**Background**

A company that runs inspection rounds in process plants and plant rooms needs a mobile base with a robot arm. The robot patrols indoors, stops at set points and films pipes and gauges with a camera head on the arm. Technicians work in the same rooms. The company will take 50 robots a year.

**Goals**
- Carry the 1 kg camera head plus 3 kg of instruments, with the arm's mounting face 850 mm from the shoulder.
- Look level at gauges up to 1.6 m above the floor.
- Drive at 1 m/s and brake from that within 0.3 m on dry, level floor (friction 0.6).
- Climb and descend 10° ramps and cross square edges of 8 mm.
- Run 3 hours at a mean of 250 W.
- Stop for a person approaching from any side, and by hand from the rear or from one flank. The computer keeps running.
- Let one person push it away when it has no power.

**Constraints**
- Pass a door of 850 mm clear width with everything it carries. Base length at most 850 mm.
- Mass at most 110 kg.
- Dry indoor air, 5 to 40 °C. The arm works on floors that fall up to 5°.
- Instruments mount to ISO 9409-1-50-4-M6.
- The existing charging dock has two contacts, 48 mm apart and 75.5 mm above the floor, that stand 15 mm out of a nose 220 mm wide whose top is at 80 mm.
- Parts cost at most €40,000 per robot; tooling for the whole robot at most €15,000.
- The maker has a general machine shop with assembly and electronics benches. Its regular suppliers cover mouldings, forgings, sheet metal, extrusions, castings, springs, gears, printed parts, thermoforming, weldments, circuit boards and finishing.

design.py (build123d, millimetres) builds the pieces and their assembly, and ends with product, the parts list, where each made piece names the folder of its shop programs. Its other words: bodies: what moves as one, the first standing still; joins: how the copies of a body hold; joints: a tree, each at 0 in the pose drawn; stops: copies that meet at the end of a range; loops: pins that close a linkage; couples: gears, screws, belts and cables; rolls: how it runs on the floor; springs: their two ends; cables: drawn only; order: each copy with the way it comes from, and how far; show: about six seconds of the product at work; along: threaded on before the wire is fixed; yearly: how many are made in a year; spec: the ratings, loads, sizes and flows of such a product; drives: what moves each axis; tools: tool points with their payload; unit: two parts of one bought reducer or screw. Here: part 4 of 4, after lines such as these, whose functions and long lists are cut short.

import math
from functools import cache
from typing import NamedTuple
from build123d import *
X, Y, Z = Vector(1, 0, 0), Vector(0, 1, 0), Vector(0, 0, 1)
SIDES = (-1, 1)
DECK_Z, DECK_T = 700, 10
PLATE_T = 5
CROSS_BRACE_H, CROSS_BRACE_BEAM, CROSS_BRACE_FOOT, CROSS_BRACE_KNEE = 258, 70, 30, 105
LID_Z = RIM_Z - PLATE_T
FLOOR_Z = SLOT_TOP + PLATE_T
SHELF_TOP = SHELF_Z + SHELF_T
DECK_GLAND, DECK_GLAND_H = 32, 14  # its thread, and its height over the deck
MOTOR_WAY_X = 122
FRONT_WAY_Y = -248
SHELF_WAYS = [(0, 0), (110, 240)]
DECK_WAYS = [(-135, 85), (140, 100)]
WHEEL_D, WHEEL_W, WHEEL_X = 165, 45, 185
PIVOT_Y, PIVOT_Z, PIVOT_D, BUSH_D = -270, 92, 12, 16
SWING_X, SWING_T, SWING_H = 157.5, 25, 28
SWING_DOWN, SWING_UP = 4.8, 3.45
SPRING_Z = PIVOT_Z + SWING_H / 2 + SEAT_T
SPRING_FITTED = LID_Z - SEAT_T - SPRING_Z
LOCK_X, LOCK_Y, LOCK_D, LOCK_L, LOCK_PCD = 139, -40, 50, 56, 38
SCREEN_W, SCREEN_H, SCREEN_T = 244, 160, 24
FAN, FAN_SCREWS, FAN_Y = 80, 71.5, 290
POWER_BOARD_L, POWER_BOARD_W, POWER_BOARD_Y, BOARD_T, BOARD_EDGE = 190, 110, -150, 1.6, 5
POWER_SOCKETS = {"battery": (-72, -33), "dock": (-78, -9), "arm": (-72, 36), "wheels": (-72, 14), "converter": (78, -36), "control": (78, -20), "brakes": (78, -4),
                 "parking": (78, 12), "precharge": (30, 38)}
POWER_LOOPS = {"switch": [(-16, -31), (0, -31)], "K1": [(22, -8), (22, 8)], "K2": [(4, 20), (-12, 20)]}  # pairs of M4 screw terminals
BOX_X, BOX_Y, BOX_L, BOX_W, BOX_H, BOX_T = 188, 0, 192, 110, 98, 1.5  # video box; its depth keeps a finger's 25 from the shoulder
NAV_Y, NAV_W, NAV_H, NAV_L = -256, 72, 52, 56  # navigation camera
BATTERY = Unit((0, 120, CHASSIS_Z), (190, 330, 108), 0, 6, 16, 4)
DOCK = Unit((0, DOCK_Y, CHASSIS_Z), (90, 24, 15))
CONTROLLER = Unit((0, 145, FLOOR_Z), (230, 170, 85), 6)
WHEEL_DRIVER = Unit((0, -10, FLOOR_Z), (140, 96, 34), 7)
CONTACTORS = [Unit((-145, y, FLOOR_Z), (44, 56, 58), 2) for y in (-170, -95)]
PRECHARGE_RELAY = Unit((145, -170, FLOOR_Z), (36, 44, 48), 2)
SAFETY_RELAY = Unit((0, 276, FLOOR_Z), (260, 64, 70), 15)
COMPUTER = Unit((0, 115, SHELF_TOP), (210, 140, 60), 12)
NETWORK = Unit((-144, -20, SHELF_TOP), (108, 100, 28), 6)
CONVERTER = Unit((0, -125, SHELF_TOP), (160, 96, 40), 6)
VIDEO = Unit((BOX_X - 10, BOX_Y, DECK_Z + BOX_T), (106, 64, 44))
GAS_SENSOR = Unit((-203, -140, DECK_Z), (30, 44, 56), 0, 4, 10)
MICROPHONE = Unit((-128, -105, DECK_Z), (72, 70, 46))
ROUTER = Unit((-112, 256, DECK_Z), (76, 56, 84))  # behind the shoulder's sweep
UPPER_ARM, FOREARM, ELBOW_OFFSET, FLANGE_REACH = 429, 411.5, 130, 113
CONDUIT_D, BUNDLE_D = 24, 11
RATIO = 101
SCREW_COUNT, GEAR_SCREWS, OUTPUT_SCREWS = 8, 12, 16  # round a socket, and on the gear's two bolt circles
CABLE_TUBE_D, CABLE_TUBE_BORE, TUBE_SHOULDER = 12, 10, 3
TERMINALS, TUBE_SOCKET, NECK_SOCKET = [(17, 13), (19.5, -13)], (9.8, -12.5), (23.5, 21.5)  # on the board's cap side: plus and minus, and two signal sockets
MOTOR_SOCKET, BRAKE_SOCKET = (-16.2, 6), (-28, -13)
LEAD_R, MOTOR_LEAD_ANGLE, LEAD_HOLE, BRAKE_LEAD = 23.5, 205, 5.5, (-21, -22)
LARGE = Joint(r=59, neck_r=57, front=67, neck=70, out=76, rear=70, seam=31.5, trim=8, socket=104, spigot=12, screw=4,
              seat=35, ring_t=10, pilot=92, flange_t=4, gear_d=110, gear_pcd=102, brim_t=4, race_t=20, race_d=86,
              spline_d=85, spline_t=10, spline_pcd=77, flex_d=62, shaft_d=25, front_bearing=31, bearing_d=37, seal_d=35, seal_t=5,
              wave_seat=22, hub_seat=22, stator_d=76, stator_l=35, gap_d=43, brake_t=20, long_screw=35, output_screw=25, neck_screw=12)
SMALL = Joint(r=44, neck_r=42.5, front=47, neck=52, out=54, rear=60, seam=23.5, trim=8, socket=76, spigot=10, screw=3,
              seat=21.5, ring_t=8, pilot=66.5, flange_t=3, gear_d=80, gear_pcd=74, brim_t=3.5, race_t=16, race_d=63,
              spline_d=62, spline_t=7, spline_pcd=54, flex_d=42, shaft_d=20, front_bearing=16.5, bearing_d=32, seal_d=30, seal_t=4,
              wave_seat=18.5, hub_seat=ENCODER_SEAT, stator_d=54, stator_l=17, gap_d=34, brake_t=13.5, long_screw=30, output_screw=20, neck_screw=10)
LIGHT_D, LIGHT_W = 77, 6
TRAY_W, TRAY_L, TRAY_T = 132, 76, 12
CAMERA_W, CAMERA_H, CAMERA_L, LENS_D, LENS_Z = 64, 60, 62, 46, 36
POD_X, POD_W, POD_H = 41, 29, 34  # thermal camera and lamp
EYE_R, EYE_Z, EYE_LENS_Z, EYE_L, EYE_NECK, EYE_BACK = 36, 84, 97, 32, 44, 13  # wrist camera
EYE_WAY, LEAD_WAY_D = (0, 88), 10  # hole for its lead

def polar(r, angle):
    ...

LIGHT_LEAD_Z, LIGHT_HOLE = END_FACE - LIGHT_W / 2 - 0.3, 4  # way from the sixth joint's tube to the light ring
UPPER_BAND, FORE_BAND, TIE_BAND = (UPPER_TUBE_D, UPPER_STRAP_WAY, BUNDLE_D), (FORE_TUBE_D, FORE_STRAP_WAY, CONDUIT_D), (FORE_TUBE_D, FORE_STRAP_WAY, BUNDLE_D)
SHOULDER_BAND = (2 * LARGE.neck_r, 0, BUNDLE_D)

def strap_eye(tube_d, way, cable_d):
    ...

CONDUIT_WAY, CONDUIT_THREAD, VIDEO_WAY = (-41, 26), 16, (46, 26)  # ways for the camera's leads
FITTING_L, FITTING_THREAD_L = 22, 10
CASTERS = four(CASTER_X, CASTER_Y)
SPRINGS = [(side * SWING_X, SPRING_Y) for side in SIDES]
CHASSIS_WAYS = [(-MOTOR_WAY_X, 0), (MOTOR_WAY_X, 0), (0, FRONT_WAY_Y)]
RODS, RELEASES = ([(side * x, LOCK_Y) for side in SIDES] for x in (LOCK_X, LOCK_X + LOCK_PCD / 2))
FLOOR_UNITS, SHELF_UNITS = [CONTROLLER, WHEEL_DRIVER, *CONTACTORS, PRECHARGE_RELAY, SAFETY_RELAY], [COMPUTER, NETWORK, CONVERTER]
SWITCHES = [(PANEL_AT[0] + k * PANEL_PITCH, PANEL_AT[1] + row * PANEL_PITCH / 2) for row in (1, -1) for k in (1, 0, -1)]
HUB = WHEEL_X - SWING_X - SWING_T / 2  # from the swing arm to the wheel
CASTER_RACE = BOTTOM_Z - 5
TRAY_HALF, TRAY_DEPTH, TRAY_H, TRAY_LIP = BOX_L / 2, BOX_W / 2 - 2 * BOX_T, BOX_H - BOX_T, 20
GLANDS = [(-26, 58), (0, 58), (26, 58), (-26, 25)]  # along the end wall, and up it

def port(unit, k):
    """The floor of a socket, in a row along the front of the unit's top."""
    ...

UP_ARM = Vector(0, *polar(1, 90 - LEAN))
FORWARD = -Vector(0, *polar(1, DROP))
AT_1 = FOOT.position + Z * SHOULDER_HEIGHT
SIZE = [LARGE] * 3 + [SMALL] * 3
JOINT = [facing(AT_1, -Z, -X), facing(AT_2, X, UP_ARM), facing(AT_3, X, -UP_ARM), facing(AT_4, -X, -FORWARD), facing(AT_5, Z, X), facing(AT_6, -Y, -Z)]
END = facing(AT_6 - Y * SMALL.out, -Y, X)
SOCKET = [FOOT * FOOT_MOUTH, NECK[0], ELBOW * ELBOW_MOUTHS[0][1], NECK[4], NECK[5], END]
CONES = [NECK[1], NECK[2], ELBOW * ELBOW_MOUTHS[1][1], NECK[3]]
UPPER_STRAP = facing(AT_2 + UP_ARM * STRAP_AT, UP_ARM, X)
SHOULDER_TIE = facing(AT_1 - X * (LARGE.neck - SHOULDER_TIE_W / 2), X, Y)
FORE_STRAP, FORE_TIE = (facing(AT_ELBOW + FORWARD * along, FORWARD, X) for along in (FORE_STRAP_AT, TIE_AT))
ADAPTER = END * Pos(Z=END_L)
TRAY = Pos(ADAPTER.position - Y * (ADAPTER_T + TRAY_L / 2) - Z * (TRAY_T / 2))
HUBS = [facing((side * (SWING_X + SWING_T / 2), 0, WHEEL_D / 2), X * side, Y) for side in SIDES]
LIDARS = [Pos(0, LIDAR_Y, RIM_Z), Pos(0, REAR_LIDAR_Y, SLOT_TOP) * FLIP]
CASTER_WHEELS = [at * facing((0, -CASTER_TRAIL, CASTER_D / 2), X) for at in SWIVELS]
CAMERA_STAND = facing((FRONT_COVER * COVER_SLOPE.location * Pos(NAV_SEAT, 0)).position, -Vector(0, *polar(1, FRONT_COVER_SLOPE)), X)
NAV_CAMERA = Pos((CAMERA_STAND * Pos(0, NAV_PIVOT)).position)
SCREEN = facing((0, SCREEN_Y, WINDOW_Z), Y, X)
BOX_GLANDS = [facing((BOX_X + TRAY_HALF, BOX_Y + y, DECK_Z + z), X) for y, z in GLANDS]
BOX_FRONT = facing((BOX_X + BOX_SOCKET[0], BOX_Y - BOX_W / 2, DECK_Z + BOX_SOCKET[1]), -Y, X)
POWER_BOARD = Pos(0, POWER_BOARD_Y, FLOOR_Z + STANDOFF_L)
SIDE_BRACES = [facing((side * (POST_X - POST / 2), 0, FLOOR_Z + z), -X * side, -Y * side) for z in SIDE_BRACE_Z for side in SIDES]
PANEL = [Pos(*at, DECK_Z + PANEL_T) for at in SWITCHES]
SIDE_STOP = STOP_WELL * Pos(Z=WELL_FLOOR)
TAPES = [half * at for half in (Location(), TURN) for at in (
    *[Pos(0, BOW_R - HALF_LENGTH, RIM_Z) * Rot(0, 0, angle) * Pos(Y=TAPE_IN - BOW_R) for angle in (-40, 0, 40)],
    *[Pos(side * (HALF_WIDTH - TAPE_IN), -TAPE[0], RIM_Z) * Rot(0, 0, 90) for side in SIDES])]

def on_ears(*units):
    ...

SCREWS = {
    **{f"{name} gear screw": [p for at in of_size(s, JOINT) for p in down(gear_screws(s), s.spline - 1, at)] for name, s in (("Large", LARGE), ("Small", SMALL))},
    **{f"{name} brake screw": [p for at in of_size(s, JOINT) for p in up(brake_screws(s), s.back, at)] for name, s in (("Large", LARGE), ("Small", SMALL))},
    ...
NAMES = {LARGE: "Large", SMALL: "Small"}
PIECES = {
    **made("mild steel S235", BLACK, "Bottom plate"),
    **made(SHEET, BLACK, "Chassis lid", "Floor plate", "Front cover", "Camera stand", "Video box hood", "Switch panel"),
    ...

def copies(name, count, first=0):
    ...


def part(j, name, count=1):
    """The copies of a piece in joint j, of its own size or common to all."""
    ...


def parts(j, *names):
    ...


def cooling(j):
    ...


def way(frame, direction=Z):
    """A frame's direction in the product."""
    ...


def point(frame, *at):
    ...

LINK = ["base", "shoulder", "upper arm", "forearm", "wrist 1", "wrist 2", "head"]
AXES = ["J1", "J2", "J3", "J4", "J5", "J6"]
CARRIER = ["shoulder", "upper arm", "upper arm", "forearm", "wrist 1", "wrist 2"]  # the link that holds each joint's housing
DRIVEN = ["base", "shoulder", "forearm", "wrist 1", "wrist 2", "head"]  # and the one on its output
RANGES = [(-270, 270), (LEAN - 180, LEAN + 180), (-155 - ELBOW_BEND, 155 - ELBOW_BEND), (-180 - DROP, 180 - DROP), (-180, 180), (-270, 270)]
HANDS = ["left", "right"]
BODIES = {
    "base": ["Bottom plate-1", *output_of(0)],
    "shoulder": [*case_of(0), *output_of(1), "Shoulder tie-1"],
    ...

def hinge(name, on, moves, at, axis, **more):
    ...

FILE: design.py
JOINTS = [
    *[hinge(AXES[j], LINK[j], LINK[j + 1], point(JOINT[j], 0, 0, s.race + s.race_t / 2), way(JOINT[j]), range=list(RANGES[j])) for j, s in enumerate(SIZE)],
    *[hinge(f"{AXES[j]} rotor", CARRIER[j], f"{AXES[j]} rotor", point(JOINT[j], 0, 0, s.front_bearing), way(JOINT[j])) for j, s in enumerate(SIZE)],
    *[hinge(f"{hand} suspension", "base", f"{hand} swing arm", (side * SWING_X, PIVOT_Y, PIVOT_Z), X, range=[-SWING_DOWN, SWING_UP]) for side, hand in zip(SIDES, HANDS)],
    *[{"name": f"{hand} lock", "type": "slide", "on": "base", "moves": f"{hand} lock rod", "at": [x, y, LID_Z - LOCK_L / 2], "axis": list(Z),
       "range": [polar(LOCK_Y - PIVOT_Y, angle)[1] for angle in (-SWING_DOWN, SWING_UP)]} for (x, y), hand in zip(RODS, HANDS)],
    *[hinge(f"{hand} wheel", f"{hand} swing arm", f"{hand} wheel", point(at, 0, 0, HUB + WHEEL_W / 2), X) for at, hand in zip(HUBS, HANDS)],
    *[hinge(f"caster swivel {k}", "base", f"caster fork {k}", (x, y, CASTER_RACE), Z, holds_by="load") for k, (x, y) in enumerate(CASTERS, 1)],
    *[hinge(f"caster wheel {k}", f"caster fork {k}", f"caster wheel {k}", at.position, X) for k, at in enumerate(CASTER_WHEELS, 1)],
]


def joint_joins(j):
    pairs = [("motor stator", "motor housing", "glue"), ("motor rotor", "rotor shaft", "glue"), ("shaft seal", "motor housing", "press"), ("wave generator", "rotor shaft", "press"),
             ("brake disc", "rotor shaft", "press"), ("Tube bearing outer ring", "rotor shaft", "glue"), ("Tube seal", "rotor shaft", "press"), ("cable tube", "output flange", "press"),
             ("Encoder read head", "Joint board", "solder"), ("trim ring", "cap", "glue"), ("Lead bush", "end shield", "glue"),
             ("dust seal", "output flange", "press")]  # the dust seal is stretched on
    if cooling(j):
        pairs += [("Heat bridge", "brake", "glue"), ("Thermal pad", "Heat bridge", "glue")]
    locating = [part(j, "bearing outer ring", 2)[0], *part(j, "motor housing"), "glue"]  # takes the wave generator's thrust both ways
    bushes = [[bush, seat, "press"] for bush, seat in zip(part(j, "Harness bush", 2), parts(j, "Joint board", "output flange"))]
    return [*[[*parts(j, a, b), how] for a, b, how in pairs], *[[inner, *part(j, "rotor shaft"), "press"] for inner in part(j, "bearing inner ring", 2)], locating, *bushes]


GROMMETS = {"Shelf-1": copies("Shelf grommet", 2), "Head tray-1": ["Tray grommet-1"], "Wrist camera housing-1": ["Wrist grommet-1"]}
FRAME_DOWELS = {**{f"Chassis post-{k + 1}": copies("Frame dowel", 1, k) for k in range(4)}, **{f"Pivot fork-{k + 1}": copies("Frame dowel", 2, 4 + 2 * k) for k in range(2)}}
SOCKETED = ["Arm foot-1", "Large housing-1", "Elbow-1", "Small housing-2", "Small housing-3", "Tool flange-1", "Large housing-2", "Large housing-3", "Elbow-1", "Small housing-1"]
STRAPS = {"Shoulder tie-1": "Large housing-1", "Upper arm strap-1": "Upper arm tube-1", "Forearm strap-1": "Forearm tube-1", "Forearm tie-1": "Forearm tube-1"}
JOINS = [
    *[join for j in range(6) for join in joint_joins(j)],
    *[[cone, f"{link} tube-1", "weld"] for link in ("Upper arm", "Forearm") for cone in copies(f"{link} cone", 2)],  # TIG fillet all round, in a jig
    *[[strap, tube, "tie"] for strap, tube in STRAPS.items()],  # closed by hook and loop
    *[[f"Pivot bush-{k}", f"Swing arm-{k}", "press"] for k in (1, 2)],
    *[[f"Pivot clip-{k}", f"Pivot pin-{k}", "snap"] for k in (1, 2)],
    *[[tape, face, "glue"] for k, tape in enumerate(copies("Rim tape", len(TAPES))) for face in ("Chassis lid-1", f"Skirt rim-{1 + 2 * k // len(TAPES)}")],
    *[[grommet, sheet, "snap"] for sheet, grommets in GROMMETS.items() for grommet in grommets],
    *[[dowel, seat, "press"] for seat, dowels in FRAME_DOWELS.items() for dowel in dowels],
    *[[dowel, seat, "press"] for dowel, seat in zip(copies("Neck dowel", len(SOCKETED)), SOCKETED)],
    *[[nut, "Video box tray-1", "press"] for nut in copies("Clinch nut", 4)],
    *[[insert, boss, "press"] for name, boss in (("Case", "Head case-1"), ("Well", "Stop well-1")) for insert in copies(f"{name} insert", 4)],  # knurled, and melted in
    *[[contact, "Charging block-1", "press"] for contact in copies("Charging contact", 2)],  # moulded in by the block's maker
    ["Light ring-1", "Tool flange-1", "glue"], ["Dowel-1", "Arm plate-1", "press"], ["Dowel-2", "Head adapter-1", "press"],
]


# ======================================================================== Order of assembly

def put(names, toward=None, travel=60):
    step = {"put": [names] if isinstance(names, str) else list(names)}
    return {**step, "from": list(toward), "travel": travel} if toward is not None else step


def screw(name, first=0, count=None, travel=45):
    """Steps that drive these copies, all that come the same way in one."""
    steps = {}
    for k in range(first, len(SCREWS[name]) if count is None else first + count):
        steps.setdefault(tuple(way(SCREWS[name][k])), []).append(f"{name}-{k + 1}")
    return [put(names, toward, travel) for toward, names in steps.items()]


def group(name, *steps):
    return {"group": name, "steps": [s for step in steps for s in (step if isinstance(step, list) else [step])]}


def neck_dowels(seat):
    return [put(f"Neck dowel-{k + 1}", way(at, -Z), 15) for k, (at, name) in enumerate(zip(SOCKET + CONES, SOCKETED)) if name == seat]


def joint_steps(j):
    """The wave generator is pressed on against an anvil under the shaft's bare rear end. The gear's faces take flange sealant."""
    name, axis, front, rear = NAMES[SIZE[j]], AXES[j], way(JOINT[j]), way(JOINT[j], -Z)
    bearings, bushes = list(zip(part(j, "bearing inner ring", 2), part(j, "bearing outer ring", 2))), part(j, "Harness bush", 2)
    return [
        group(f"{axis} shaft", put(part(j, "rotor shaft")), put(part(j, "motor rotor"), rear, 90), put(bearings[0], front, 60), put(bearings[1], rear, 50),
              put(parts(j, "Tube bearing inner ring", "Tube bearing outer ring"), rear, 20), put(part(j, "Tube seal"), front, 10)),
        group(f"{axis} shield", put(part(j, "end shield")), put(part(j, "Lead bush"), rear, 15)),
        group(f"{axis} motor", put(part(j, "motor housing")), put(part(j, "shaft seal"), front, 20), put(part(j, "motor stator"), rear, 50), put(f"@{axis} shaft", rear, 100),
              put(part(j, "wave washer"), rear, 40), put(f"@{axis} shield", rear, 50), put(parts(j, "brake", "brake disc"), rear, 40), screw(f"{name} brake screw", j % 3 * 3, 3)),
        group(f"{axis} output", put(part(j, "output flange")), put(part(j, "cable tube"), rear, 20), put(part(j, "dust seal"), rear, 140)),
        group(f"{axis} board", put(part(j, "Joint board")), put(part(j, "Encoder read head"), front, 10)),
        group(f"{axis} cap", put(part(j, "cap")), put(part(j, "trim ring"), front, 70)),
        group(axis, put(part(j, "housing")), neck_dowels(*part(j, "housing")), put(f"@{axis} motor", front, 130),
              put(parts(j, "flexspline", "wave generator", "output bearing outer ring", "output bearing inner ring", "circular spline"), front, 50),
              screw(f"{name} gear screw", j % 3 * GEAR_SCREWS, GEAR_SCREWS), put(f"@{axis} output", front, 140), screw(f"{name} output screw", j % 3 * OUTPUT_SCREWS, OUTPUT_SCREWS),
              put(part(j, "Motor encoder ring"), rear, 40), put(part(j, "Output encoder ring"), rear, 40), screw("Encoder set screw", 2 * j, 2, 20),
              screw("Joint standoff", 6 * j, 3), [put(part(j, piece), rear, 30) for piece in cooling(j)], put(f"@{axis} board", rear, 40), screw("Joint standoff", 6 * j + 3, 3),
              put(bushes[0], rear, 15), put(bushes[1], front, 15), put(f"@{axis} cap", rear, 80), screw("Cap screw", 3 * j, 3)),  # its leads go in before the bushes and the cap
    ]


def socket_screws(s, k):
    return screw(f"{NAMES[s]} neck screw", k * SCREW_COUNT, SCREW_COUNT, 20)


def link_steps(link, along):
    return group(link, put(f"{link} tube-1"), put(f"{link} cone-1", -along, 30), put(f"{link} cone-2", along, 30))


def swing_steps(k, side):
    return group(f"swing arm {k}", put(f"Swing arm-{k}"), put(f"Pivot bush-{k}", X * side, 30), put(f"Spring seat-{k}", Z, 20), screw("Seat screw", k - 1, 1),
                 put([f"Hub motor stator-{k}", f"Hub motor rotor-{k}", f"Tyre-{k}"], X * side, 30), screw("Axle screw", 4 * k - 4, 4),
                 put([f"Suspension lock-{k}", f"Lock rod-{k}"], -X * side, 40), screw("Rod screw", k - 1, 1))


def brace_steps(bay):
    return [put(f"Side brace-{k + 1}", way(SIDE_BRACES[k]), 10) for k in (2 * bay, 2 * bay + 1)] + screw("Brace screw", 8 * bay, 8)


SLOPE_UP, FLOOR_SCREWS = way(CAMERA_STAND, Y), len(on_ears(*FLOOR_UNITS))
ORDER = group(
    "robot",
    *[joint_steps(j) for j in range(6)], link_steps("Upper arm", UP_ARM), link_steps("Forearm", FORWARD),
    group("wrist camera", put("Wrist camera face-1"), put("Wrist camera-1", Y, 20), screw("Eye camera screw")),
    group("head case", put("Head case-1"), put(copies("Case insert", 4), -Z, 15)),
    group("head tray", put("Head adapter-1"), put("Dowel-2", Y, 20), put("Head tray-1", -Y, 20), screw("Tray screw"), put(["Thermal camera-1", "Lamp-1"], -Z, 30), screw("Head screw", 2),
          put(["Conduit fitting-1", "Tray grommet-1"], -Z, 50)),
    group("wrist camera housing", put("Wrist camera housing-1"), put("Wrist grommet-1", Y, 10)),
    group("elbow", put("Elbow-1"), neck_dowels("Elbow-1")), group("tool flange", put("Tool flange-1"), neck_dowels("Tool flange-1")),
    group("arm", put("@J1"), put("@J2", -X, 40), socket_screws(LARGE, 1), put("@Upper arm", UP_ARM, 40), socket_screws(LARGE, 3), put("@J3", UP_ARM, 40), socket_screws(LARGE, 4),
          put("@elbow", X, 40), socket_screws(LARGE, 2), put("@Forearm", FORWARD, 40), socket_screws(SMALL, 3), put("@J4", FORWARD, 40), socket_screws(SMALL, 4),
          put("@J5", -X, 40), socket_screws(SMALL, 0), put("@J6", Z, 40), socket_screws(SMALL, 1), put("@tool flange", -Y, 40), socket_screws(SMALL, 2),
          put("Light ring-1", -Y, 30), put("@wrist camera housing", Z, 40), screw("Saddle screw"), put("@wrist camera", -Y, 40), screw("Face screw"),
          put("@head tray", -Y, 30), screw("Tool screw", travel=100), put("Inspection camera-1", Z, 80), screw("Head screw", 0, 2), put("@head case", Z, 80), screw("Case screw")),
    swing_steps(1, -1), swing_steps(2, 1),
    group("lid", put("Chassis lid-1"), put(copies("Slot spacer", 4), Z, 20), screw("Frame screw", 4, 4),
          put(copies("Spring seat", 2, 2), -Z, 20), screw("Seat screw", 2), put("Lidar-1", Z, 20), screw("Lidar screw", 0, 4)),
    group("floor", put("Floor plate-1"), put("Lidar-2", -Z, 20), screw("Lidar screw", 4), put(copies("Body post", 4), Z, 20), screw("Frame screw", 12, 4), brace_steps(0), put(copies("Shelf pillar", 4), Z, 20),
          screw("Pillar screw", 0, 4), screw("Board standoff"), put(["Power board-1", "Arm controller-1", "Wheel driver-1", *copies("Contactor", 2), "Precharge relay-1", "Safety relay-1"], Z, 100),
          screw("Board screw"), screw("Unit screw", 2, FLOOR_SCREWS)),
    group("screen", put("Screen-1"), put("Screen bracket-1", Y, 20), screw("Bracket screw", 0, 4)),
    group("shelf", put("Shelf-1"), put(GROMMETS["Shelf-1"], Z, 20), put(["Computer-1", "Network hub-1", "Converter-1", "Fan-1"], Z, 80), screw("Unit screw", 2 + FLOOR_SCREWS), screw("Fan screw"),
          put("@screen", Z, 80), screw("Bracket screw", 4, 2)),
    group("front cover", put("Front cover-1"), put("Camera stand-1", SLOPE_UP, 20), screw("Stand screw", travel=80), put(copies("Stand nut", 2), -Vector(SLOPE_UP), 20),
          put("Navigation camera-1", SLOPE_UP, 70), screw("Bracket screw", 10)),
    group("box tray", put("Video box tray-1"), put(copies("Clinch nut", 4), -Z, 15), put(copies("Cable gland", len(GLANDS)), X, 20), put(copies("Gland nut", len(GLANDS)), -X, 15)),
    group("box hood", put("Video box hood-1"), put("Monitor socket-1", -Y, 20), put(copies("Gland nut", 1, len(GLANDS)), Y, 15)),
    group("switch panel", put("Switch panel-1"), put(["Emergency stop button-1", "Main switch-1", "Wheel release switch-1", "Arm release button-1", "Joint selector-1", "Reset button-1"], Z, 60),
          put(copies("Panel nut", len(SWITCHES)), -Z, 50)),
    group("stop well", put("Stop well-1"), put(copies("Well insert", 4), X, 15), put("Emergency stop button-2", -X, 70), put(copies("Panel nut", 1, len(SWITCHES)), X, 50)),
    group("deck", put("Deck-1"), put(copies("Deck gland", 2), Z, 30), put(copies("Deck gland nut", 2), -Z, 20), put("@switch panel", Z, 60), screw("Panel screw"), put("Arm plate-1", Z, 20),
          screw("Arm plate bolt"), put("Dowel-1", Z, 20), put("Arm foot-1", Z, 30), screw("Foot bolt", travel=70), neck_dowels("Arm foot-1"),
          put("@front cover", -Y, 60), screw("Deck unit screw", 18)),
    *[group(f"pinned {seat}", put(seat), put(dowels, -Z, 20)) for seat, dowels in FRAME_DOWELS.items()],
    put("Bottom plate-1"),
    *[put([f"Caster stem-{k}", f"Caster fork-{k}", f"Caster wheel-{k}"], -Z, 40) for k in range(1, 5)], put(copies("Caster nut", 4), Z, 30),
    [put(f"@pinned {fork}", Z, 20) for fork in copies("Pivot fork", 2)], screw("Fork screw"),
    *[[put(f"@swing arm {k}", Z, 100), put(f"Pivot pin-{k}", -X * side, 70), put(f"Pivot clip-{k}", Z, 40)] for k, side in enumerate(SIDES, 1)],
    [put(f"@pinned {post}", Z, 20) for post in copies("Chassis post", 4)], screw("Frame screw", 0, 4), screw("Battery stud"), put("Battery-1", Y, 500), screw("Battery screw", travel=130),
    put(["Charging block-1", *copies("Charging contact", 2)], Z, 30), screw("Unit screw", 0, 2),
    put(copies("Suspension spring", 2), Z, 80), put("@lid", Z, 60), screw("Frame screw", 8, 4),  # a fixture presses the lid down on the springs
    screw("Lock screw"), screw("Lift screw", travel=120), put(copies("Rim tape", len(TAPES)), Z, 70), put(copies("Skirt rim", 2), Z, 70), put(copies("Cable duct", len(CHASSIS_WAYS)), Z, 20),
    put("@floor", Z, 30), screw("Frame screw", 16), put("@shelf", Z, 300), screw("Pillar screw", 4), brace_steps(1), put("@stop well", -X, 70), screw("Well screw"),
    put(copies("Cross brace", 2), Z, CROSS_BRACE_H + 10), screw("Brace screw", 16), put("@deck", Z, 70), screw("Deck screw"),
    put("@arm", Z, 40), socket_screws(LARGE, 0),
    put("Gas sensor-1", Z, 60), put(["Sound sensor-1", "Microphone array-1"], -Y, 100), put("Radio router-1", Z, 30), put("@box tray", X, 200), screw("Deck unit screw", 14, 4, 110),
    put("Video encoder-1", Z, 100), screw("Deck unit screw", 0, 14, 75), put("@box hood", Z, 100), screw("Bracket screw", 6, 4),
    *[{"put": [strap], "in_place": "wound"} for strap in STRAPS],
    put("Front skirt-1", -Y, 390), put("Rear skirt-1", Y, 390), put("Lower front shell-1", -Y, 390), put("Lower rear shell-1", Y, 390),
    put("Upper front shell-1", -Y, 390), put("Upper rear shell-1", Y, 390), screw("Shell screw"),
)["steps"]


# ======================================================================== Cables

def lead(d, finish, *corners, bend=3.4):
    """A cable along corners (body, point), each rounded to so many diameters."""
    points = [Vector(p) for _, p in corners]
    ways = [(b - a).normalized() for a, b in zip(points, points[1:])]
    stops = [(corners[0][0], points[0], ways[0])]
    for (body, _), p, a, b in zip(corners[1:], points[1:], ways, ways[1:]):
        turn = math.radians(a.get_angle(b))
        reach = bend * d * math.tan(turn / 2)
        middle = [(p + (b - a).normalized() * (bend * d * (1 / math.cos(turn / 2) - 1)), (a + b).normalized())] if turn > 1 else []
        stops += [(body, at, toward) for at, toward in [(p - a * reach, a), *middle, (p + b * reach, b)]]
    stops.append((corners[-1][0], points[-1], ways[-1]))
    apart = [stop for k, stop in enumerate(stops) if k == 0 or (stop[1] - stops[k - 1][1]).length > 1]
    return {"d": d, "finish": finish, "through": [[body, list(at), list(toward)] for body, at, toward in apart]}


def hanging(d, *points):
    """A cable that hangs in a smooth line through points (body, point)."""
    at = [Vector(p) for _, p in points]
    ways = [(b - a).normalized() for a, b in zip(at, at[1:])]
    return {"d": d, "finish": "black rubber", "through": [[body, list(p), list((a + b).normalized())] for (body, _), p, a, b in zip(points, at, [ways[0], *ways], [*ways, ways[-1]])]}


def spliced(*stretches):
    """One cable whose stretches follow each other; each starts where the last one ends."""
    return {**stretches[0], "through": [stop for k, stretch in enumerate(stretches) for stop in stretch["through"][k > 0:]]}


def on(body, *points):
    return [(body, p) for p in points]


def within(frame, *points):
    return [point(frame, *p) for p in points]


def overhead(d, finish, start, *levels_and_ways, end):
    """In the base: up from a socket, across at each level to the next way, and down into a socket."""
    corners, here = [start], Vector(start)
    for z, (x, y) in zip(levels_and_ways[::2], [*levels_and_ways[1::2], tuple(end)[:2]]):
        corners += [(here.X, here.Y, z), (x, y, z)]
        here = Vector(x, y)
    return lead(d, finish, *on("base", *corners, end))


RED, GREY, BLUE, YELLOW = "red rubber", "grey rubber", "blue rubber", "yellow rubber"
# The harness: plus and minus of 2.5 mm2, and a signal lead of four wires; each with its diameter, colour and place in the bundle
STRANDS = [(2.4, RED, polar(1.45, 60)), (2.4, "black rubber", polar(1.45, -60)), (2.2, "orange rubber", polar(1.45, 180))]
MINUS, SIGNAL = 1, len(TERMINALS)
LUG_H, PLUG_H, ARCH_H, MOTOR_PLUG_H = 5, 2, 13, 2.7  # over the board
TIGHT_BEND = 3.05


def over_board(j, at, height):
    return (*at, SIZE[j].board - BOARD_T - height)


def beside_motor(j):
    return SIZE[j].motor_d / 2 + 2


def by_tube(j, k):
    """A strand from a joint's board through its hollow axis into the output flange."""
    at = STRANDS[k][2]
    start = [(TUBE_SOCKET, PLUG_H), (TUBE_SOCKET, ARCH_H), (at, ARCH_H)] if k == SIGNAL else [(TERMINALS[k], LUG_H), (at, 2 * LUG_H)]
    return [*on(CARRIER[j], *within(JOINT[j], *[over_board(j, *p) for p in start])), (DRIVEN[j], point(JOINT[j], *at, SIZE[j].web))]


def by_neck(j, k):
    """A strand from a joint's board to the gap beside its motor."""
    gap = polar(beside_motor(j), (7, -7, 17)[k])
    start = [(NECK_SOCKET, PLUG_H), (NECK_SOCKET, ARCH_H), (gap, ARCH_H)] if k == SIGNAL else [(TERMINALS[k], LUG_H + 1), (gap, LUG_H + 1)]
    return on(CARRIER[j], *within(JOINT[j], *[over_board(j, *p) for p in start]))


def in_neck(j, k):
    return CARRIER[j], point(JOINT[j], beside_motor(j), *STRANDS[k][2][::-1])


def on_axis(j, k, z):
    return DRIVEN[j], point(JOINT[j], *STRANDS[k][2], z)


def from_joint_to_joint(tube, neck, k):
    return [*by_tube(tube, k), on_axis(tube, k, SIZE[tube].out + SIZE[neck].neck - beside_motor(neck)), *by_neck(neck, k)[::-1]]


def harness(k):
    """One strand's six lengths, from the arm controller to the sixth joint."""
    _, low = on_axis(0, k, AT_1.Z - 375 - 3 * k)
    end = port(CONTROLLER, 2) + Vector(low.X, low.Y)
    lengths = [[*by_tube(0, k), *on("base", low, (end.X, end.Y, low.Z), end)], from_joint_to_joint(1, 0, k),
               [*by_neck(1, k), in_neck(1, k), in_neck(2, k), *by_neck(2, k)[::-1]],
               [*by_tube(2, k), on_axis(2, k, ELBOW_OFFSET), in_neck(3, k), *by_neck(3, k)[::-1]], from_joint_to_joint(3, 4, k), from_joint_to_joint(4, 5, k)]
    return [lead(*STRANDS[k][:2], *corners, bend=TIGHT_BEND) for corners in lengths]


def light_lead(d, k, beside):
    """From the sixth joint's board through its tube and the tool flange to the light ring."""
    corners = within(END, (beside, 0, LIGHT_LEAD_Z), (beside, -LIGHT_D / 2, LIGHT_LEAD_Z))
    return lead(d, STRANDS[k][1], *by_tube(5, k), on_axis(5, k, SMALL.tip + TUBE_SHOULDER), *on("head", *corners), bend=TIGHT_BEND)


def joint_leads(j):
    """The motor's three ETFE wires of 1.5 mm2 side by side, and the brake's two, come up through the board's notch to their plugs."""
    s, hole, notch = SIZE[j], polar(LEAD_R, MOTOR_LEAD_ANGLE), (MOTOR_SOCKET[0], -25)
    motor = [(*hole, s.stator), (*hole, s.back - 4.8), (*notch, s.back - 4.8), over_board(j, notch, MOTOR_PLUG_H), over_board(j, MOTOR_SOCKET, MOTOR_PLUG_H)]
    brake = [(*BRAKE_LEAD, s.back), over_board(j, BRAKE_LEAD, ARCH_H), over_board(j, BRAKE_SOCKET, ARCH_H), over_board(j, BRAKE_SOCKET, PLUG_H)]
    return [lead(d, finish, *on(CARRIER[j], *within(JOINT[j], *corners)), bend=TIGHT_BEND) for d, finish, corners in ((1.8, RED, motor), (1.5, BLUE, brake))]


def terminal(loop, k):
    return point(POWER_BOARD, *POWER_LOOPS[loop][k], BOARD_T)


def socket(name):
    return point(POWER_BOARD, *POWER_SOCKETS[name], BOARD_T)


def top(unit):
    return Vector(unit.at) + Z * unit.size[2]


def back(unit, z):
    return Vector(unit.at) + Vector(0, unit.size[1] / 2, z)


def shelf_way(k, way=0):
    return tuple(Vector(SHELF_WAYS[way]) + Vector(*polar(15, 45 * k)))[:2]


def front_lead(d, finish, start, low, k, *levels_and_ways, end):
    """From the chassis up through the front duct, and on overhead."""
    x, y = FRONT_WAY[k]
    corners = [start, *[(start.X, start.Y, low)] * (low != start.Z), (x, y, low), (x, y, FLOOR_Z)]
    return spliced(lead(d, finish, *on("base", *corners)), overhead(d, finish, (x, y, FLOOR_Z), *levels_and_ways, end=end))


def lock_lead(side, k):
    """From a suspension lock up through the motor's duct to the wheel driver."""
    x, y, z = side * (MOTOR_WAY_X - 6), -7, LID_Z - 20
    middle = Vector(side * LOCK_X, LOCK_Y, z)
    end = port(WHEEL_DRIVER, k)
    return lead(3, GREY, *on("base", middle + (Vector(x, y, z) - middle).normalized() * (LOCK_D / 2), (x, y, z), (x, y, 312), (end.X, end.Y, 312), end))


def to_switch(d, finish, start, low, way_k, high, at, beside=0):
    """From the floor through the shelf's rear way to the back of a switch in the deck."""
    return overhead(d, finish, start + X * (2 * beside), low + 1.5 * beside, tuple(Vector(shelf_way(way_k, 1)) + X * (1.5 * beside))[:2], high + 1.5 * beside, end=point(at, 5 * beside, 0, -45))


def deck_way(side, k):
    return tuple(Vector(DECK_WAYS[side]) + Vector(*polar(10, 72 * k)))[:2]


def deck_lead(d, start, corners, side, k, level, end):
    """From a unit on the deck down through a gland to a socket on the shelf."""
    x, y = deck_way(side, k)
    return lead(d, "black rubber", *on("base", start, *corners, (x, y, OVER_GLAND), (x, y, level), (end.X, end.Y, level), end))


def into_gland(k):
    """From outside the video box to the encoder's top."""
    at, inside = BOX_GLANDS[k].position, VIDEO.at[0] + 30
    return on("base", at + X * 26, at - X * 12, (inside + 26, at.Y, at.Z), (inside + 10, at.Y, at.Z - 4), (inside, at.Y, top(VIDEO).Z))


def out_of_case(d, side, y, way, below):
    """From the inspection camera's side down through the tray."""
    z = TRAY_T + CAMERA_H / 2
    return lead(d, "black rubber", *on("head", *within(TRAY, (side * CAMERA_W / 2, y, z), (way[0], y, z), (*way, z), (*way, -below))))


def out_of_bundle(d, end):
    return lead(d, "black rubber", *on("base", BUNDLE_END, BUNDLE_END + Vector(24, 16), (end.X, end.Y, BUNDLE_END.Z), end))


def spare(middle, r, turns, start, d):
    """Points of a lead's spare length, which lies loose on the deck in clockwise turns."""
    return [(*tuple(Vector(middle) + Vector(*polar(r, start - 60 * k)))[:2], DECK_Z + d + k * d / 5) for k in range(round(6 * turns) + 1)]


def eye(strap, band, along):
    return point(strap, *strap_eye(*band), along)


FITTING_MOUTH = point(TRAY, *CONDUIT_WAY, -FITTING_L)
Y_MOULDING = [(-257, -372, 1008), (-258, -370, 989)]
SERVICE_PLUG = [(312, -26, 602), (305, -26, 579)]
OVER_GLAND = DECK_Z + DECK_GLAND_H + 18
HANK = [(-197, -380, 1160), (-205, -380, 1115), (-236, -380, 1092), (-232, -372, 1066), (-205, -364, 1074), (-190, -350, 1112)]
ELBOW_LOOP = [(-22, -48, 1178), (-54, -10, 1146), (-96, -34, 1098), (-142, -134, 1120), (-180, -144, 1180), (-206, -28, 1222), (-208, 58, 1192)]  # slack for the elbow's whole range
BUNDLE_BEND, BUNDLE_END = 38, Vector(-60, 135, 600)
# The bundle is fast at the upper arm's strap, the shoulder's tie and the deck's gland. The loops between them hang behind the arm
J2_LOOP = [*on("upper arm", eye(UPPER_STRAP, UPPER_BAND, -50), (-190, 180, 925)), *on("shoulder", (-165, 180, 825), eye(SHOULDER_TIE, SHOULDER_BAND, -62), eye(SHOULDER_TIE, SHOULDER_BAND, 0))]
INTO_BUNDLE = (J2_LOOP[0][1] * 2 + Vector(J2_LOOP[1][1])) / 3
J1_LOOP = [*on("shoulder", eye(SHOULDER_TIE, SHOULDER_BAND, 0), (30, 70, 865)), *on("base", (55, 205, 785), (-55, 215, 715), (*DECK_WAYS[0], 810), (*DECK_WAYS[0], BUNDLE_END.Z), BUNDLE_END)]
BATTERY_FRONT = Vector(BATTERY.at) + Vector(0, -BATTERY.size[1] / 2, 60)
LIDAR_LEADS, REAR_LIDAR_LEADS = ([point(at, side * 3, 0, -PLATE_T - 1) for side in SIDES] for at in LIDARS)
FRONT_WAY = [(x, FRONT_WAY_Y + y) for x, y in ((-5, 6), (5, 9), (9, 0), (-3, -9), (3, -9))]
SCREEN_PORT = point(SCREEN, 95, 40, SCREEN_T)

# Supply
#   Battery, 51.2 V, with its own 40 A fuse: 6 mm2 to the power board's only male socket, then the loop through the main switch. It reports its charge to the computer over CAN.
#     The dock joins ahead of the switch through a 10 A fuse and a diode.
#   Drive rail, 51.2 V: through contactors K1 and K2 in series, then a 25 A fuse to the arm controller and a 15 A fuse to the wheel driver.
#     K1 and the precharge relay K3 close first and charge the drives' capacitors through 47 ohms. After a second K2 closes and K3 opens, so that K1 and K2 each cut the rail alone.
#     The controller plans moves to draw 1200 W at most, so not all axes peak at once.
#   Control rail, 51.2 V, 3 A fuse, not cut by a stop: arm controller, joint boards' logic, encoders and light ring.
#   Brake rail, 51.2 V, 3 A fuse: through the safety relay's own contacts to the arm's six brakes, so that a motor which feeds the drive rail can't hold them open.
#   Parking rail, 51.2 V, 3 A fuse: through other contacts of the safety relay to the wheel driver, whose outputs feed both parking brakes and both suspension locks.
#   Converter, behind a 5 A fuse: 24 V 6 A for computer, hub, safety relay and the wheel driver's logic; 12 V 5 A for video encoder and inspection camera.
# Stop
#   Either stop button or either lidar's field trips the safety relay; the front and the rear lidar together see all round. It signals the arm controller and the wheel driver,
#     which ramp down within half a second (category 1), and then drops K1, K2, K3 and both brake rails. Reset works only if the mirror contacts of all three show open.
#   Arm release: while the guarded button is held, the relay feeds the brake rail alone, and only the joint that the selector names switches its brake open.
#     That joint can then be moved by hand, damped by its shorted windings; the wheels stay braked.
#   Wheel release: while the key is held turned, the relay feeds the parking rail alone, and the robot can be pushed; the arm stays braked.
#     The wheel driver refuses it on a fall of over 2 degrees, and while the arm is not folded.
# Loads
#   J1 to J6: the harness runs from the arm controller from joint to joint. Its plus and minus are lugged together on each board's terminals; the orange lead carries control rail,
#     brake rail and CAN. Each board drives its motor (red) and brake (blue), carries its read head, and keeps its joint's turn count in flash while the brake holds it.
#     The light ring takes the orange lead and a black minus of its own from the sixth joint's board.
#     A joint is finished with two tails, whose lugs and small plug pass its tube; they meet the next ones in a keyed 30 A plug within each neck.
#   Wheels: one grey cable each from the wheel driver, with phases, encoder and parking brake. Suspension locks: one thin grey cable each, with coil and monitoring contact.
#   Lidars and router: Ethernet with power from the hub; each lidar's two safety outputs go to the relay. Screen, fan, gas and sound sensors, and the navigation camera's USB: from the computer.
#   Head: the inspection camera's supply in the conduit and its video lead to the encoder; thermal camera, lamp and wrist camera over USB from the computer.
# Each lead is drawn as one line for all its cores, but for the harness, the loops and the push buttons' wires, and without its plugs
CABLES = [
    *[cable for k in range(len(STRANDS)) for cable in harness(k)],
    light_lead(STRANDS[SIGNAL][0], SIGNAL, -0.7), light_lead(1.4, MINUS, 1.15),
    *[cable for j in range(6) for cable in joint_leads(j)],
    front_lead(8, RED, BATTERY_FRONT - X * 5, BATTERY_FRONT.Z, 0, 310, end=socket("battery")),
    front_lead(3, BLUE, BATTERY_FRONT + X * 15, BATTERY_FRONT.Z, 1, 402, shelf_way(3), 496, end=port(COMPUTER, 10)),
    front_lead(5, RED, back(DOCK, 8) + X * 9, back(DOCK, 8).Z, 2, 326, end=socket("dock")),
    front_lead(4, BLUE, LIDAR_LEADS[0], 160, 3, 409, shelf_way(4), 490, end=port(NETWORK, 4)),
    front_lead(3, YELLOW, LIDAR_LEADS[1], 160, 4, 364, end=port(SAFETY_RELAY, 9)),
    overhead(4, BLUE, REAR_LIDAR_LEADS[0], 408, shelf_way(2, 1), 526, end=port(NETWORK, 5)),
    overhead(3, YELLOW, REAR_LIDAR_LEADS[1], 345, end=port(SAFETY_RELAY, 10)),
    *[overhead(4.3, RED, terminal("switch", k), 352 + 5 * k, shelf_way(6 + k), 590 + 5 * k, end=point(PANEL[1], side * 5, 0, -45)) for k, side in enumerate(SIDES)],
    *[overhead(4.3, RED, terminal(loop, k), 335 + 5 * k, end=port(unit, 1) + X * side * 2.3) for loop, unit in zip(("K1", "K2"), CONTACTORS) for k, side in enumerate(SIDES)],
    *[overhead(2, RED, socket("precharge") + X * side * 2, 322 + side * 1.5, end=port(PRECHARGE_RELAY, 0) + X * side * 2) for side in SIDES],
    overhead(6, RED, socket("arm"), 362, end=port(CONTROLLER, 0)),
    overhead(6, RED, socket("wheels"), 320, end=port(WHEEL_DRIVER, 2)),
    overhead(4, RED, socket("converter"), 385, shelf_way(0), 500, end=port(CONVERTER, 5)),
    overhead(3, RED, socket("control"), 370, end=port(CONTROLLER, 4)),
    overhead(3, RED, socket("brakes"), 346, end=port(SAFETY_RELAY, 5)),
    overhead(3, RED, socket("parking"), 341, end=port(SAFETY_RELAY, 6)),

    *[lead(6, GREY, *on(f"{hand} swing arm", point(at, 0, 0, 6), point(at, 0, 0, -SWING_T)),
           *on("base", (side * MOTOR_WAY_X, 0, WHEEL_D / 2), (side * MOTOR_WAY_X, 0, 335), (*tuple(port(WHEEL_DRIVER, k))[:2], 335), port(WHEEL_DRIVER, k)))
      for side, hand, at, k in zip(SIDES, HANDS, HUBS, (0, 6))],
    lock_lead(-1, 1), lock_lead(1, 5),
    *[overhead(3.5, GREY, port(SAFETY_RELAY, k), 400 - 6 * k, end=port(unit, 0)) for k, unit in enumerate(CONTACTORS)],
    overhead(3.5, GREY, port(SAFETY_RELAY, 2), 381, end=port(PRECHARGE_RELAY, 1)),
    overhead(4, YELLOW, port(SAFETY_RELAY, 3), 358, end=port(CONTROLLER, 1)),
    overhead(4, YELLOW, port(SAFETY_RELAY, 4), 353, end=port(WHEEL_DRIVER, 4)),
    overhead(3, RED, port(SAFETY_RELAY, 7), 393, shelf_way(5, 1), 516, end=port(CONVERTER, 4)),
    lead(4, YELLOW, *on("base", port(SAFETY_RELAY, 8), (*tuple(port(SAFETY_RELAY, 8))[:2], 400), (*shelf_way(6, 1), 400), (*shelf_way(6, 1), 570), *within(SIDE_STOP, (0, 0, -85), (0, 0, -45)))),
    *[to_switch(2, BLUE, port(SAFETY_RELAY, 11), 375, 4, 580, PANEL[5], side) for side in SIDES],
    to_switch(3.5, YELLOW, port(SAFETY_RELAY, 12), 383, 3, 560, PANEL[2]),
    *[to_switch(2.5, YELLOW, port(SAFETY_RELAY, 13), 362, 7, 570, PANEL[3], side) for side in SIDES],
    to_switch(4, YELLOW, port(SAFETY_RELAY, 14), 368, 1, 600, PANEL[0]),
    to_switch(4, GREY, port(CONTROLLER, 5), 388, 0, 610, PANEL[4]),
    overhead(4, BLUE, port(CONTROLLER, 3), 390, shelf_way(2), 522, end=port(COMPUTER, 6)),
    overhead(3, BLUE, port(WHEEL_DRIVER, 3), 345, shelf_way(5), 532, end=port(COMPUTER, 4)),
    overhead(4, RED, port(CONVERTER, 3), 545, end=port(COMPUTER, 7)),
    overhead(3, RED, port(CONVERTER, 0), 485, end=port(NETWORK, 3)),
    overhead(4, BLUE, port(NETWORK, 2), 510, end=port(COMPUTER, 0)),
    lead(5, GREY, *on("base", SCREEN_PORT, (SCREEN_PORT.X, port(COMPUTER, 8).Y - 40, SCREEN_PORT.Z), (*tuple(port(COMPUTER, 8))[:2], SCREEN_PORT.Z), port(COMPUTER, 8))),
    overhead(3.5, GREY, port(COMPUTER, 9), 505, end=(FAN / 2 - 1, FAN_Y - 22, SHELF_TOP + 25)),
    deck_lead(4, back(ROUTER, 25) - Y * ROUTER.size[1], [(ROUTER.at[0], 190, DECK_Z + 25), (-140, 150, DECK_Z + 12)], 0, 1, 560, port(NETWORK, 0)),
    deck_lead(3, back(GAS_SENSOR, 16), [(GAS_SENSOR.at[0], -100, DECK_Z + 16), (-172, -85, DECK_Z + 16), (-160, -15, DECK_Z + 16)], 0, 3, 575, port(COMPUTER, 1)),
    deck_lead(3, back(MICROPHONE, 16), [(MICROPHONE.at[0], -20, DECK_Z + 16)], 0, 4, 590, port(COMPUTER, 2)),
    # The camera's supply: in the conduit, then bundled with the wrist camera's lead, with a loop across the elbow
    out_of_case(2.5, -1, 0, CONDUIT_WAY, 6),
    spliced(lead(CONDUIT_D, "black rubber", *on("head", point(TRAY, *CONDUIT_WAY, -6), FITTING_MOUTH)),
            hanging(CONDUIT_D, ("head", FITTING_MOUTH), ("wrist 2", (-175, -405, 1150)), ("wrist 1", (-184, -345, 1080)),
                    *on("forearm", (-160, -315, 1000), (-100, -288, 970), (-40, -262, 996), (-16, -250, 1061), (-16, -237, 1105), *[eye(FORE_STRAP, FORE_BAND, z) for z in (28, 10, -24)]))),
    spliced(hanging(BUNDLE_D, *on("forearm", eye(FORE_STRAP, FORE_BAND, -24), *[eye(FORE_TIE, TIE_BAND, z) for z in (25, 0, -15)], *ELBOW_LOOP[:2]),
                    *on("upper arm", *ELBOW_LOOP[2:], *[eye(UPPER_STRAP, UPPER_BAND, z) for z in (85, 55, 30)])),
            *[lead(BUNDLE_D, "black rubber", *loop, bend=BUNDLE_BEND / BUNDLE_D) for loop in ([("upper arm", eye(UPPER_STRAP, UPPER_BAND, 30)), *J2_LOOP], J1_LOOP)]),
    out_of_bundle(2.5, port(CONVERTER, 1)),
    # The wrist camera's lead, with its spare length in a hank
    spliced(hanging(3, *on("head", *within(END, *[(*EYE_WAY, z) for z in (EYE_BACK + EYE_L - 16, EYE_BACK, 0)]), (-135, -334, 1338), (-165, -330, 1305), (-180, -350, 1240), *HANK),
                    *on("upper arm", (-211, -300, 1032), (-200, -130, 982), (-200, -20, 990), (-200, 30, 1000), INTO_BUNDLE)),
            *[lead(3, "black rubber", *loop, bend=BUNDLE_BEND / 3) for loop in ([("upper arm", INTO_BUNDLE), *J2_LOOP[1:]], J1_LOOP)], out_of_bundle(3, port(COMPUTER, 3))),
    hanging(7, *on("head", *HANK)),
    # Thermal camera and lamp share a lead, whose spare length for full reach lies on the deck
    hanging(3, *on("head", point(TRAY, -POD_X - POD_W / 2, 0, -25), (-200, -445, 1212), (-227, -420, 1176), (-251, -400, 1096), Y_MOULDING[0])),
    hanging(3, *on("head", *within(TRAY, (POD_X - POD_W / 2, 0, -25), (8, 0, -30), (-18, 0, -42), (-55, 2, -45)), (-203, -430, 1185), (-218, -400, 1137), (-246, -390, 1090),
                   (-233, -380, 1015), (-237, -372, 982), (-254, -370, 987))),
    hanging(8, *on("head", *Y_MOULDING)),
    hanging(4, ("head", Y_MOULDING[1]),
            *on("base", (-315, -300, 950), (-342, -230, 896), (-333, -170, 820), (-351, -135, 757), (-318, -125, 712), (-262, -120, 722), (-240, -85, 712), *spare((-200, -5), 34, 3, 180, 4),
                (-228, 60, 712), (-222, 130, 704), (-198, 152, 704), (-178, 125, 722), (-162, 102, 744), (*deck_way(0, 2), 722), (*deck_way(0, 2), 700), (*deck_way(0, 2), 675),
                (-100, 70, 615), (*tuple(port(COMPUTER, 5))[:2], 545), port(COMPUTER, 5) + Z * 25, port(COMPUTER, 5))),
    # The video lead, whose spare length for full reach lies behind the box
    spliced(out_of_case(4, 1, -2, VIDEO_WAY, 4),
            hanging(4, *on("head", point(TRAY, *VIDEO_WAY, -4), (-70, -424, 1224), (-48, -380, 1200), (-40, -360, 1155), (-47, -335, 1072), (-75, -250, 1015)),
                    *on("base", (-54, -30, 973), (-25, 80, 932), (78, 78, 914), (148, 76, 905), (172, 74, 872), (160, 78, 810), (168, 100, 750), *spare((200, 150), 34, 2.5, 180, 4)[:-1],
                        (246, 120, 718), (296, 92, 732), (338, 66, 750), (342, 38, 757)), *into_gland(2))),
    # The navigation camera's lead runs round the video box to the computer
    hanging(3, *on("base", point(NAV_CAMERA, 20, NAV_L / 2 - 8, 10), (35, -238, 755), (80, -232, 755), (125, -260, 700), (179, -275, 688), (245, -245, 698), (295, -170, 704), (306, -80, 694),
                   (298, 10, 692), (272, 68, 704), (220, 72, 712), (176, 88, 738), (*deck_way(1, 0), 722), (*deck_way(1, 0), 700), (*deck_way(1, 0), 675), (125, 80, 600),
                   port(COMPUTER, 11) + Z * 50, port(COMPUTER, 11) + Z * 20, port(COMPUTER, 11))),
    # Leads of the video box: network, supply, a service lead whose plug hangs free, and the monitor socket
    hanging(5, *on("base", port(NETWORK, 1), port(NETWORK, 1) + Z * 60, (-110, -40, 600), (90, 70, 620), (*deck_way(1, 2), 670), (*deck_way(1, 2), 700), (*deck_way(1, 2), 730), (122, 82, 800),
                   (157, 35, 835), (255, 8, 815), (324, 2, 795), (340, 0, 770)), *into_gland(1)),
    hanging(3, *on("base", port(CONVERTER, 2), port(CONVERTER, 2) + Z * 60, (40, -100, 610), (130, 60, 640), (*deck_way(1, 4), 672), (*deck_way(1, 4), 700), (*deck_way(1, 4), 722), (185, 72, 745),
                   (298, 72, 715), (357, 25, 703), (365, -16, 726), (347, -26, 752)), *into_gland(0)),
    hanging(3, *on("base", *within(BOX_GLANDS[3], *[(0, 0, z) for z in (VIDEO.at[0] + VIDEO.size[0] / 2 - BOX_X - TRAY_HALF, 0, 24)]), (323, -26, 712), (323, -26, 678), (317, -26, 626), SERVICE_PLUG[0])),
    hanging(8, *on("base", *SERVICE_PLUG)),
    lead(4, "black rubber", *on("base", *within(BOX_FRONT, (0, 0, -10), (0, 0, -45)), (BOX_FRONT.position.X, BOX_FRONT.position.Y + 45, top(VIDEO).Z))),
]

product = {
    "name": "Mobile inspection robot with a six-axis camera arm",
    "yearly": 50,
    "pieces": PIECES,
    "bodies": BODIES,
    "joins": JOINS,
    "joints": JOINTS,
    "loops": [{"between": [f"{hand} lock rod", f"{hand} swing arm"], "type": "slot", "at": [x, y, PIVOT_Z], "axis": list(X), "along": list(Y)} for (x, y), hand in zip(RODS, HANDS)],
    "couples": [{"follows": f"{AXES[j]} rotor", "drive": AXES[j], "ratio": RATIO if CARRIER[j] == LINK[j] else -RATIO,
                 "between": parts(j, "wave generator", "circular spline" if CARRIER[j] == LINK[j] else "flexspline"), "unit": True} for j in range(6)],
    "drives": [*[{"joint": AXES[j], "by": parts(j, "motor stator", "motor rotor"), "brake": True,
                  **({"rated": 130, "peak": 204, "speed": 180} if s is LARGE else {"rated": 35, "peak": 70, "speed": 225})} for j, s in enumerate(SIZE)],
               *[{"joint": f"{hand} wheel", "by": [f"Hub motor stator-{k}", f"Hub motor rotor-{k}"], "rated": 8, "peak": 20, "speed": 700, "brake": True} for k, hand in enumerate(HANDS, 1)]],
    "tools": [{"on": "Tool flange-1", "at": list(ADAPTER.position), "payload_kg": 3}],  # 4 kg at the flange, of which the head takes 1
    "springs": [{"copy": f"Suspension spring-{k}", "from": [f"{hand} swing arm", [x, y, SPRING_Z]], "to": ["base", [x, y, SPRING_Z + SPRING_FITTED]]}
                for k, (hand, (x, y)) in enumerate(zip(HANDS, SPRINGS), 1)],
    "stops": [stop for k, hand in enumerate(HANDS, 1) for stop in (
        {"joint": f"{hand} suspension", "at": -SWING_DOWN, "between": [f"Swing arm-{k}", "Bottom plate-1"]},
        {"joint": f"{hand} suspension", "at": SWING_UP, "between": [f"Spring seat-{k}", f"Spring seat-{k + 2}"]})],
    "rolls": {"along": [0, -1, 0], "wheels": [*[[f"{hand} wheel", f"Tyre-{k}"] for k, hand in enumerate(HANDS, 1)], *[[f"caster wheel {k}", f"Caster wheel-{k}"] for k in range(1, 5)]]},
    "cables": CABLES,
    "order": ORDER,
    "show": [
        {"move": {"roll": 400}, "seconds": 1.2},
        {"move": {"J1": -60, "J2": -10, "J3": -75, "J4": -65}, "seconds": 1.5},
        {"move": {"J5": 45, "J6": 30}, "seconds": 0.8},
        {"move": {"J1": 50, "J2": 35, "J3": -60, "J4": -25, "J5": -45, "J6": -30}, "seconds": 1.8},
        {"move": {axis: 0 for axis in AXES}, "seconds": 1.5},
    ],
    "spec": {
        "grams": 85000,  # an estimate: 22.6 kg of arm on a base of about 62 kg
        "volts": 51.2, "watts": 250, "run_hours": 3,
        "mates": [["Screen bracket-1", "VESA 75"], ["Tool flange-1", "PCD 50"], ["Head adapter-1", "PCD 50"]],
    },
}
